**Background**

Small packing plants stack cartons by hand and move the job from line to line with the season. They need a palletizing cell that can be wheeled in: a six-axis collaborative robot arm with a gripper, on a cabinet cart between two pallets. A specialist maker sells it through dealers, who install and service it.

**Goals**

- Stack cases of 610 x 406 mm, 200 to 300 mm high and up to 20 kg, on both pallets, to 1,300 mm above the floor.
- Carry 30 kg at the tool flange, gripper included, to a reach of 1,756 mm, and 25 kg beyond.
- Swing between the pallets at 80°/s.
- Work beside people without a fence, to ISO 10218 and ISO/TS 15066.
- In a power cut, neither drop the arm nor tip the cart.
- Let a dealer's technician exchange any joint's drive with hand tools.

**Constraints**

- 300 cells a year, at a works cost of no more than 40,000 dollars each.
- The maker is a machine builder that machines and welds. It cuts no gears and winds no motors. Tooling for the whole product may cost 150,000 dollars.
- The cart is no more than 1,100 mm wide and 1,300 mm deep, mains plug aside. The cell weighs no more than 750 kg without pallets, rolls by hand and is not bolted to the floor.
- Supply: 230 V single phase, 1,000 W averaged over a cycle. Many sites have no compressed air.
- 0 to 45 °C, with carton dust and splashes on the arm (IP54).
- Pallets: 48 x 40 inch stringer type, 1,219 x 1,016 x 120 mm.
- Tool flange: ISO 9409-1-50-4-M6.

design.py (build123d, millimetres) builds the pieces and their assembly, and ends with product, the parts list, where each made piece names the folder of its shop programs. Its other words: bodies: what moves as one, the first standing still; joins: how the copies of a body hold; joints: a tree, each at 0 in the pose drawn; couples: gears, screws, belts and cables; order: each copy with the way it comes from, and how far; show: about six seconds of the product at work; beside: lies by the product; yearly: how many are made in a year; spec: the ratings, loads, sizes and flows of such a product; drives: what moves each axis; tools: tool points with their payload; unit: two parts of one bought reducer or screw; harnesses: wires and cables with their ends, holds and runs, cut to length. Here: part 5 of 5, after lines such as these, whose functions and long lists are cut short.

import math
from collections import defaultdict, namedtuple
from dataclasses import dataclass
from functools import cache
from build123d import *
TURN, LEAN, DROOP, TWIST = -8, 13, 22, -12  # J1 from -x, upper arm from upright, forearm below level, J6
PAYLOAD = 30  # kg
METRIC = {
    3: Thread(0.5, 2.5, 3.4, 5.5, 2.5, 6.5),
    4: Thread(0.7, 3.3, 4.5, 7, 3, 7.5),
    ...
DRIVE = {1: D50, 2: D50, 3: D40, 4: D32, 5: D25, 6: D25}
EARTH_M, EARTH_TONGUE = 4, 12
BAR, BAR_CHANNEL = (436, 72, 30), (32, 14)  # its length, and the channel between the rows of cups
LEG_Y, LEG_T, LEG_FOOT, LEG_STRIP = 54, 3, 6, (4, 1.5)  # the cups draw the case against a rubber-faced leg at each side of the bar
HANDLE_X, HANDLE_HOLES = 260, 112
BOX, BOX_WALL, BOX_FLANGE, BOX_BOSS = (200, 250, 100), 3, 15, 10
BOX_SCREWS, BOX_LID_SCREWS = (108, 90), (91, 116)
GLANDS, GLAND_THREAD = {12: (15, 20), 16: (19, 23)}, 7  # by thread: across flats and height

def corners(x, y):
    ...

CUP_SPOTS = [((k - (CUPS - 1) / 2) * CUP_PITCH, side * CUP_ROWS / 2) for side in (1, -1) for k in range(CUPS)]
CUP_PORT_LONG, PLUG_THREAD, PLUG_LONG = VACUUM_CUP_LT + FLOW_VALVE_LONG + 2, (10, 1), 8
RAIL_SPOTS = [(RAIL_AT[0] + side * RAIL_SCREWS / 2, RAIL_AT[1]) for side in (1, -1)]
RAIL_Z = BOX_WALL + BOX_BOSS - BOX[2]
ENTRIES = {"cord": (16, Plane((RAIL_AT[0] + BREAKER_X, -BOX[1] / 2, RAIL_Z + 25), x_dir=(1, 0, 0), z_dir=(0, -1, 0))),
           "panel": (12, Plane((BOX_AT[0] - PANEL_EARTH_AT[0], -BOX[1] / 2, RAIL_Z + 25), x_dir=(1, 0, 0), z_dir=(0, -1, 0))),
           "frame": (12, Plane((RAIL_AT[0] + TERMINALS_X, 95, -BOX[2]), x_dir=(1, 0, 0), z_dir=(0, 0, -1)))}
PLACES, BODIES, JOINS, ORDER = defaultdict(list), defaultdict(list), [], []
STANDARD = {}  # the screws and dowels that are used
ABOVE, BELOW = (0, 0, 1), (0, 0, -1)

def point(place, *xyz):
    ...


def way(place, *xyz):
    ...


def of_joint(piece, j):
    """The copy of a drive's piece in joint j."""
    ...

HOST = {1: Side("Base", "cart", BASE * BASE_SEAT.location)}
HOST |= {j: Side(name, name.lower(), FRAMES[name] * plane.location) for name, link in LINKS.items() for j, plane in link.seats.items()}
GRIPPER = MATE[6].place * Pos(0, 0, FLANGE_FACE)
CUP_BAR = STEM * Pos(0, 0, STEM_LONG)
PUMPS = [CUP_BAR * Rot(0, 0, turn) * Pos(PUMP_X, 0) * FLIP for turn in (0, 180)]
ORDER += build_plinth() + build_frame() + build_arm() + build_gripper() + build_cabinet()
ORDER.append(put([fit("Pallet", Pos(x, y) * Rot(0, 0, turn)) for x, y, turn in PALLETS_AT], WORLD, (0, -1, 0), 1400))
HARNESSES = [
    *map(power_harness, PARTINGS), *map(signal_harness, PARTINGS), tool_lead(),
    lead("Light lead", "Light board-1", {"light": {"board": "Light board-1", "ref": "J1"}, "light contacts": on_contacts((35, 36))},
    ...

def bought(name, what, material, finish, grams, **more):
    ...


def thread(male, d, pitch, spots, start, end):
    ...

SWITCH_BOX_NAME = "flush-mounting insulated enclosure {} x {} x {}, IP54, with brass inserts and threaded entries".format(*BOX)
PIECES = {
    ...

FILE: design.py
    **bought("Suction cup", "vacuum suction cup 50 mm, flat, nitrile, G1/4 male, 66 N", "nitrile rubber", "black rubber", 8.16, flexible=True),
    **bought("Leg strip", "self-adhesive rubber strip {} x {}, NBR".format(*LEG_STRIP), "rubber NBR", "black rubber", 3),
    **bought("Screw plug", "screw plug DIN 906 M10x1, taper, with sealant", "steel", "zinc steel", 3, threads=thread(True, *PLUG_THREAD, [(0, 0)], 0, -PLUG_LONG)),
    **bought("Levelling castor", "levelling castor 50, 500 kg, plate 90 x 90", "aluminium", "#cfc4b4 paint", 1100),
    **bought("Controller", "robot controller with six-axis servo amplifier, safety board, 24 V supply and fans, 100 to 240 V", "steel", "#33373a paint", 20000),
    **bought("Teach tablet", "teach tablet with stop button and enabling switch, 24 V", "ABS", "#17191f plastic", 1300),
    **bought("Push button", "push button 22 mm, 1 NO, 24 V, with socket", "PA6", "#2b2d2c plastic", 30, threads=thread(True, 22, 1.5, [(0, 0)], 0, -16)),
    **bought("Emergency stop button", "emergency stop button 22 mm, head 30, 2 NC, 24 V, with socket", "PA6", "#8e1f18 plastic", 45, threads=thread(True, 22, 1.5, [(0, 0)], 0, -16)),
    **bought("Button nut", "panel nut M22x1.5", "brass", "nickel", 6, threads=thread(False, 22, 1.5, [(0, 0)], 0, 4)),
    **bought("Handle", "bow handle 112, M5", "PA6-GF30", "black plastic", 45, threads=thread(False, 5, 0.8, [(HANDLE_HOLES / 2, 0), (-HANDLE_HOLES / 2, 0)], 0, 12)),
    **bought("Panel knob", "flat mushroom knob 40, M6", "PA6", "#b9bbbd plastic", 14, threads=thread(False, 6, 1, [(0, 0)], 0, 12)),
    **bought("Switch box", SWITCH_BOX_NAME, "PC V0", "#33373a plastic", 620,
             threads=thread(False, 4, 0.7, corners(*BOX_LID_SCREWS), BOX_WALL, BOX_WALL - 12) + thread(False, 5, 0.8, RAIL_SPOTS, RAIL_Z, RAIL_Z - 11)
             + [{"male": False, "d": d, "pitch": 1.5, "from": list(plane.origin), "to": list(plane.offset(-GLAND_THREAD).origin)} for d, plane in ENTRIES.values()]),
    **bought("Switch box lid", SWITCH_BOX_NAME + ": its lid", "PC V0", "#33373a plastic", 175),
    **bought("Isolator knob", "lockable rotary handle for an isolator, 22 mm", "PA6", "#b9bbbd plastic", 40, threads=thread(True, 22, 1.5, [(0, 0)], 0, -14)),
    **bought("Isolator switch", "isolator switch, 2 poles, 250 V 20 A", "PA6", "grey plastic", 110, threads=thread(False, 22, 1.5, [(0, 0)], -BOX_WALL, -15)),
    **bought("Mains inlet", "IEC C20 inlet, snap-in, with cord lock, 250 V 16 A", "PA6", "black plastic", 20),
    **bought("Mounting rail", "DIN rail 35 x 7.5 x 110", "steel", "zinc steel", 38),
    **bought("Circuit breaker", "circuit breaker with residual-current trip, 2 poles, C13, 30 mA type F, 250 V", "PA6", "light grey plastic", 230),
    **bought("Terminal block", "four earth terminals for a rail, 4 mm2", "PA6", "#8fae2c plastic", 80),
    **bought("Deck grommet", "rubber grommet 100 x 20", "rubber EPDM", "black rubber", 45),
    **bought("Floor grommet", "rubber grommet 30 x 20", "rubber EPDM", "black rubber", 12),
    **bought("Tie mount", "cable tie mount for an M4 screw", "PA6", "white plastic", 1),
    **bought("Pallet sensor", "photoelectric sensor, diffuse, 24 V, with cable", "ABS", "black plastic", 30),
    **bought("Pallet", "wooden stringer pallet 48 x 40 inch", "pine", "pine", 18000, prop=True),
    **bought("Earth screw", "earth screw M4x8, button head, with captive toothed washer DIN 6797", "steel", "zinc steel", 1.3,
             threads=thread(True, EARTH_M, METRIC[EARTH_M].pitch, [(0, 0)], 0, -7.5)),
    **STANDARD,
    "Countersunk screw M5x16": {"bought": "ISO10642 M5x16"},
    "Set screw M4x4": {"bought": "ISO4026 M4x4"},
    "Nut M5": {"bought": "ISO4032 M5"},
    "Earth nut": {"bought": "ISO4032 M6"},
    "Lock nut": {"bought": "ISO4035 M6"},
    "Washer M12": {"bought": "ISO7089 M12"},
    "Washer M16": {"bought": "ISO7089 M16"},
    "Port O-ring": {"bought": "ORING 9x1.5"},
}

# These are the arm's own ranges; within them, the controller's safe zones keep it off the cart and itself
AXES = {1: (180, 80, TURN - 90), 2: (180, 80, LEAN), 3: (270, 120, -LEAN - DROOP), 4: (190, 180, 0), 5: (180, 180, DROOP - 90), 6: (225, 180, TWIST)}
CHAIN = ["cart", "shoulder", "upper arm", "elbow", "forearm", "wrist", "flange"]


def hinge(name, on, moves, j):
    return {"name": name, "type": "hinge", "on": on, "moves": moves, "at": point(HOST[j].place, 0, 0, 0), "axis": way(HOST[j].place, *ABOVE)}


def move(turn, lean, droop, twist, seconds, roll=0):
    return {"move": {"J1": turn - TURN, "J2": lean - LEAN, "J3": LEAN + DROOP - lean - droop, "J4": roll, "J5": droop - DROOP, "J6": twist - TWIST}, "seconds": seconds}


product = {
    "name": "Cobot palletizing cell: six-axis robot arm on a cart",
    "yearly": 300,
    "pieces": PIECES,
    "bodies": dict(BODIES),
    "joins": JOINS,
    "joints": [hinge(f"J{j}", CHAIN[j - 1], CHAIN[j], j) | {"range": [-half - angle, half - angle]} for j, (half, _, angle) in AXES.items()]
              + [hinge(f"J{j} rotor", HOST[j].body, f"J{j} rotor", j) for j in AXES],
    "couples": [{"follows": f"J{j} rotor", "drive": f"J{j}", "ratio": s.ratio * (1 if j == 3 else -1), "unit": True,
                 "between": [of_joint("Reducer input", j), of_joint("Reducer housing" if j == 3 else "Reducer output", j)]} for j, s in DRIVE.items()],
    # Rated: the reducer's; each motor gives more than that through its gear, at 75%. Stretched out with 30 kg, J2 holds about 1150 N m,
    # which is also J1's tilting moment. J3 holds 345 with 30 kg on a plumb gripper, and 375 with 25 kg stretched out; its gear may average 586.
    "drives": [{"joint": f"J{j}", "by": [of_joint("Stator", j), of_joint("Rotor", j)], "rated": s.torque[0], "peak": s.torque[1], "speed": AXES[j][1], "brake": True}
               for j, s in DRIVE.items()],
    "tools": [{"on": "Tool flange-1", "at": point(GRIPPER, 0, 0, 0), "payload_kg": PAYLOAD}],  # with the gripper's 6.2 kg, and 25 kg beyond a reach of 1756
    "harnesses": HARNESSES,
    "order": ORDER,
    "beside": ["Pallet-1", "Pallet-2"],
    "show": [move(12, -73, 76, -12, 1.6), move(12, -10, 25, -12, 1.2), move(95, 5, 15, 40, 1.2, roll=25), move(172, -10, 25, 98, 1.2),
             move(172, -50, 72, 98, 1), move(172, -5, 25, 98, 1), move(TURN, LEAN, DROOP, TWIST, 2.3)],
    "spec": {"grams": 670000, "volts": 230, "watts": 1000, "celsius": [0, 45], "mates": [["Tool flange-1", "PCD 50"]],
             "flows": [{"of": "air", "bar": 0.6, "in": point(CUP_BAR, *CUP_SPOTS[0], BAR[2] + 10), "out": point(PUMPS[0], 0, 0, -2), "bore": 5}]},
}
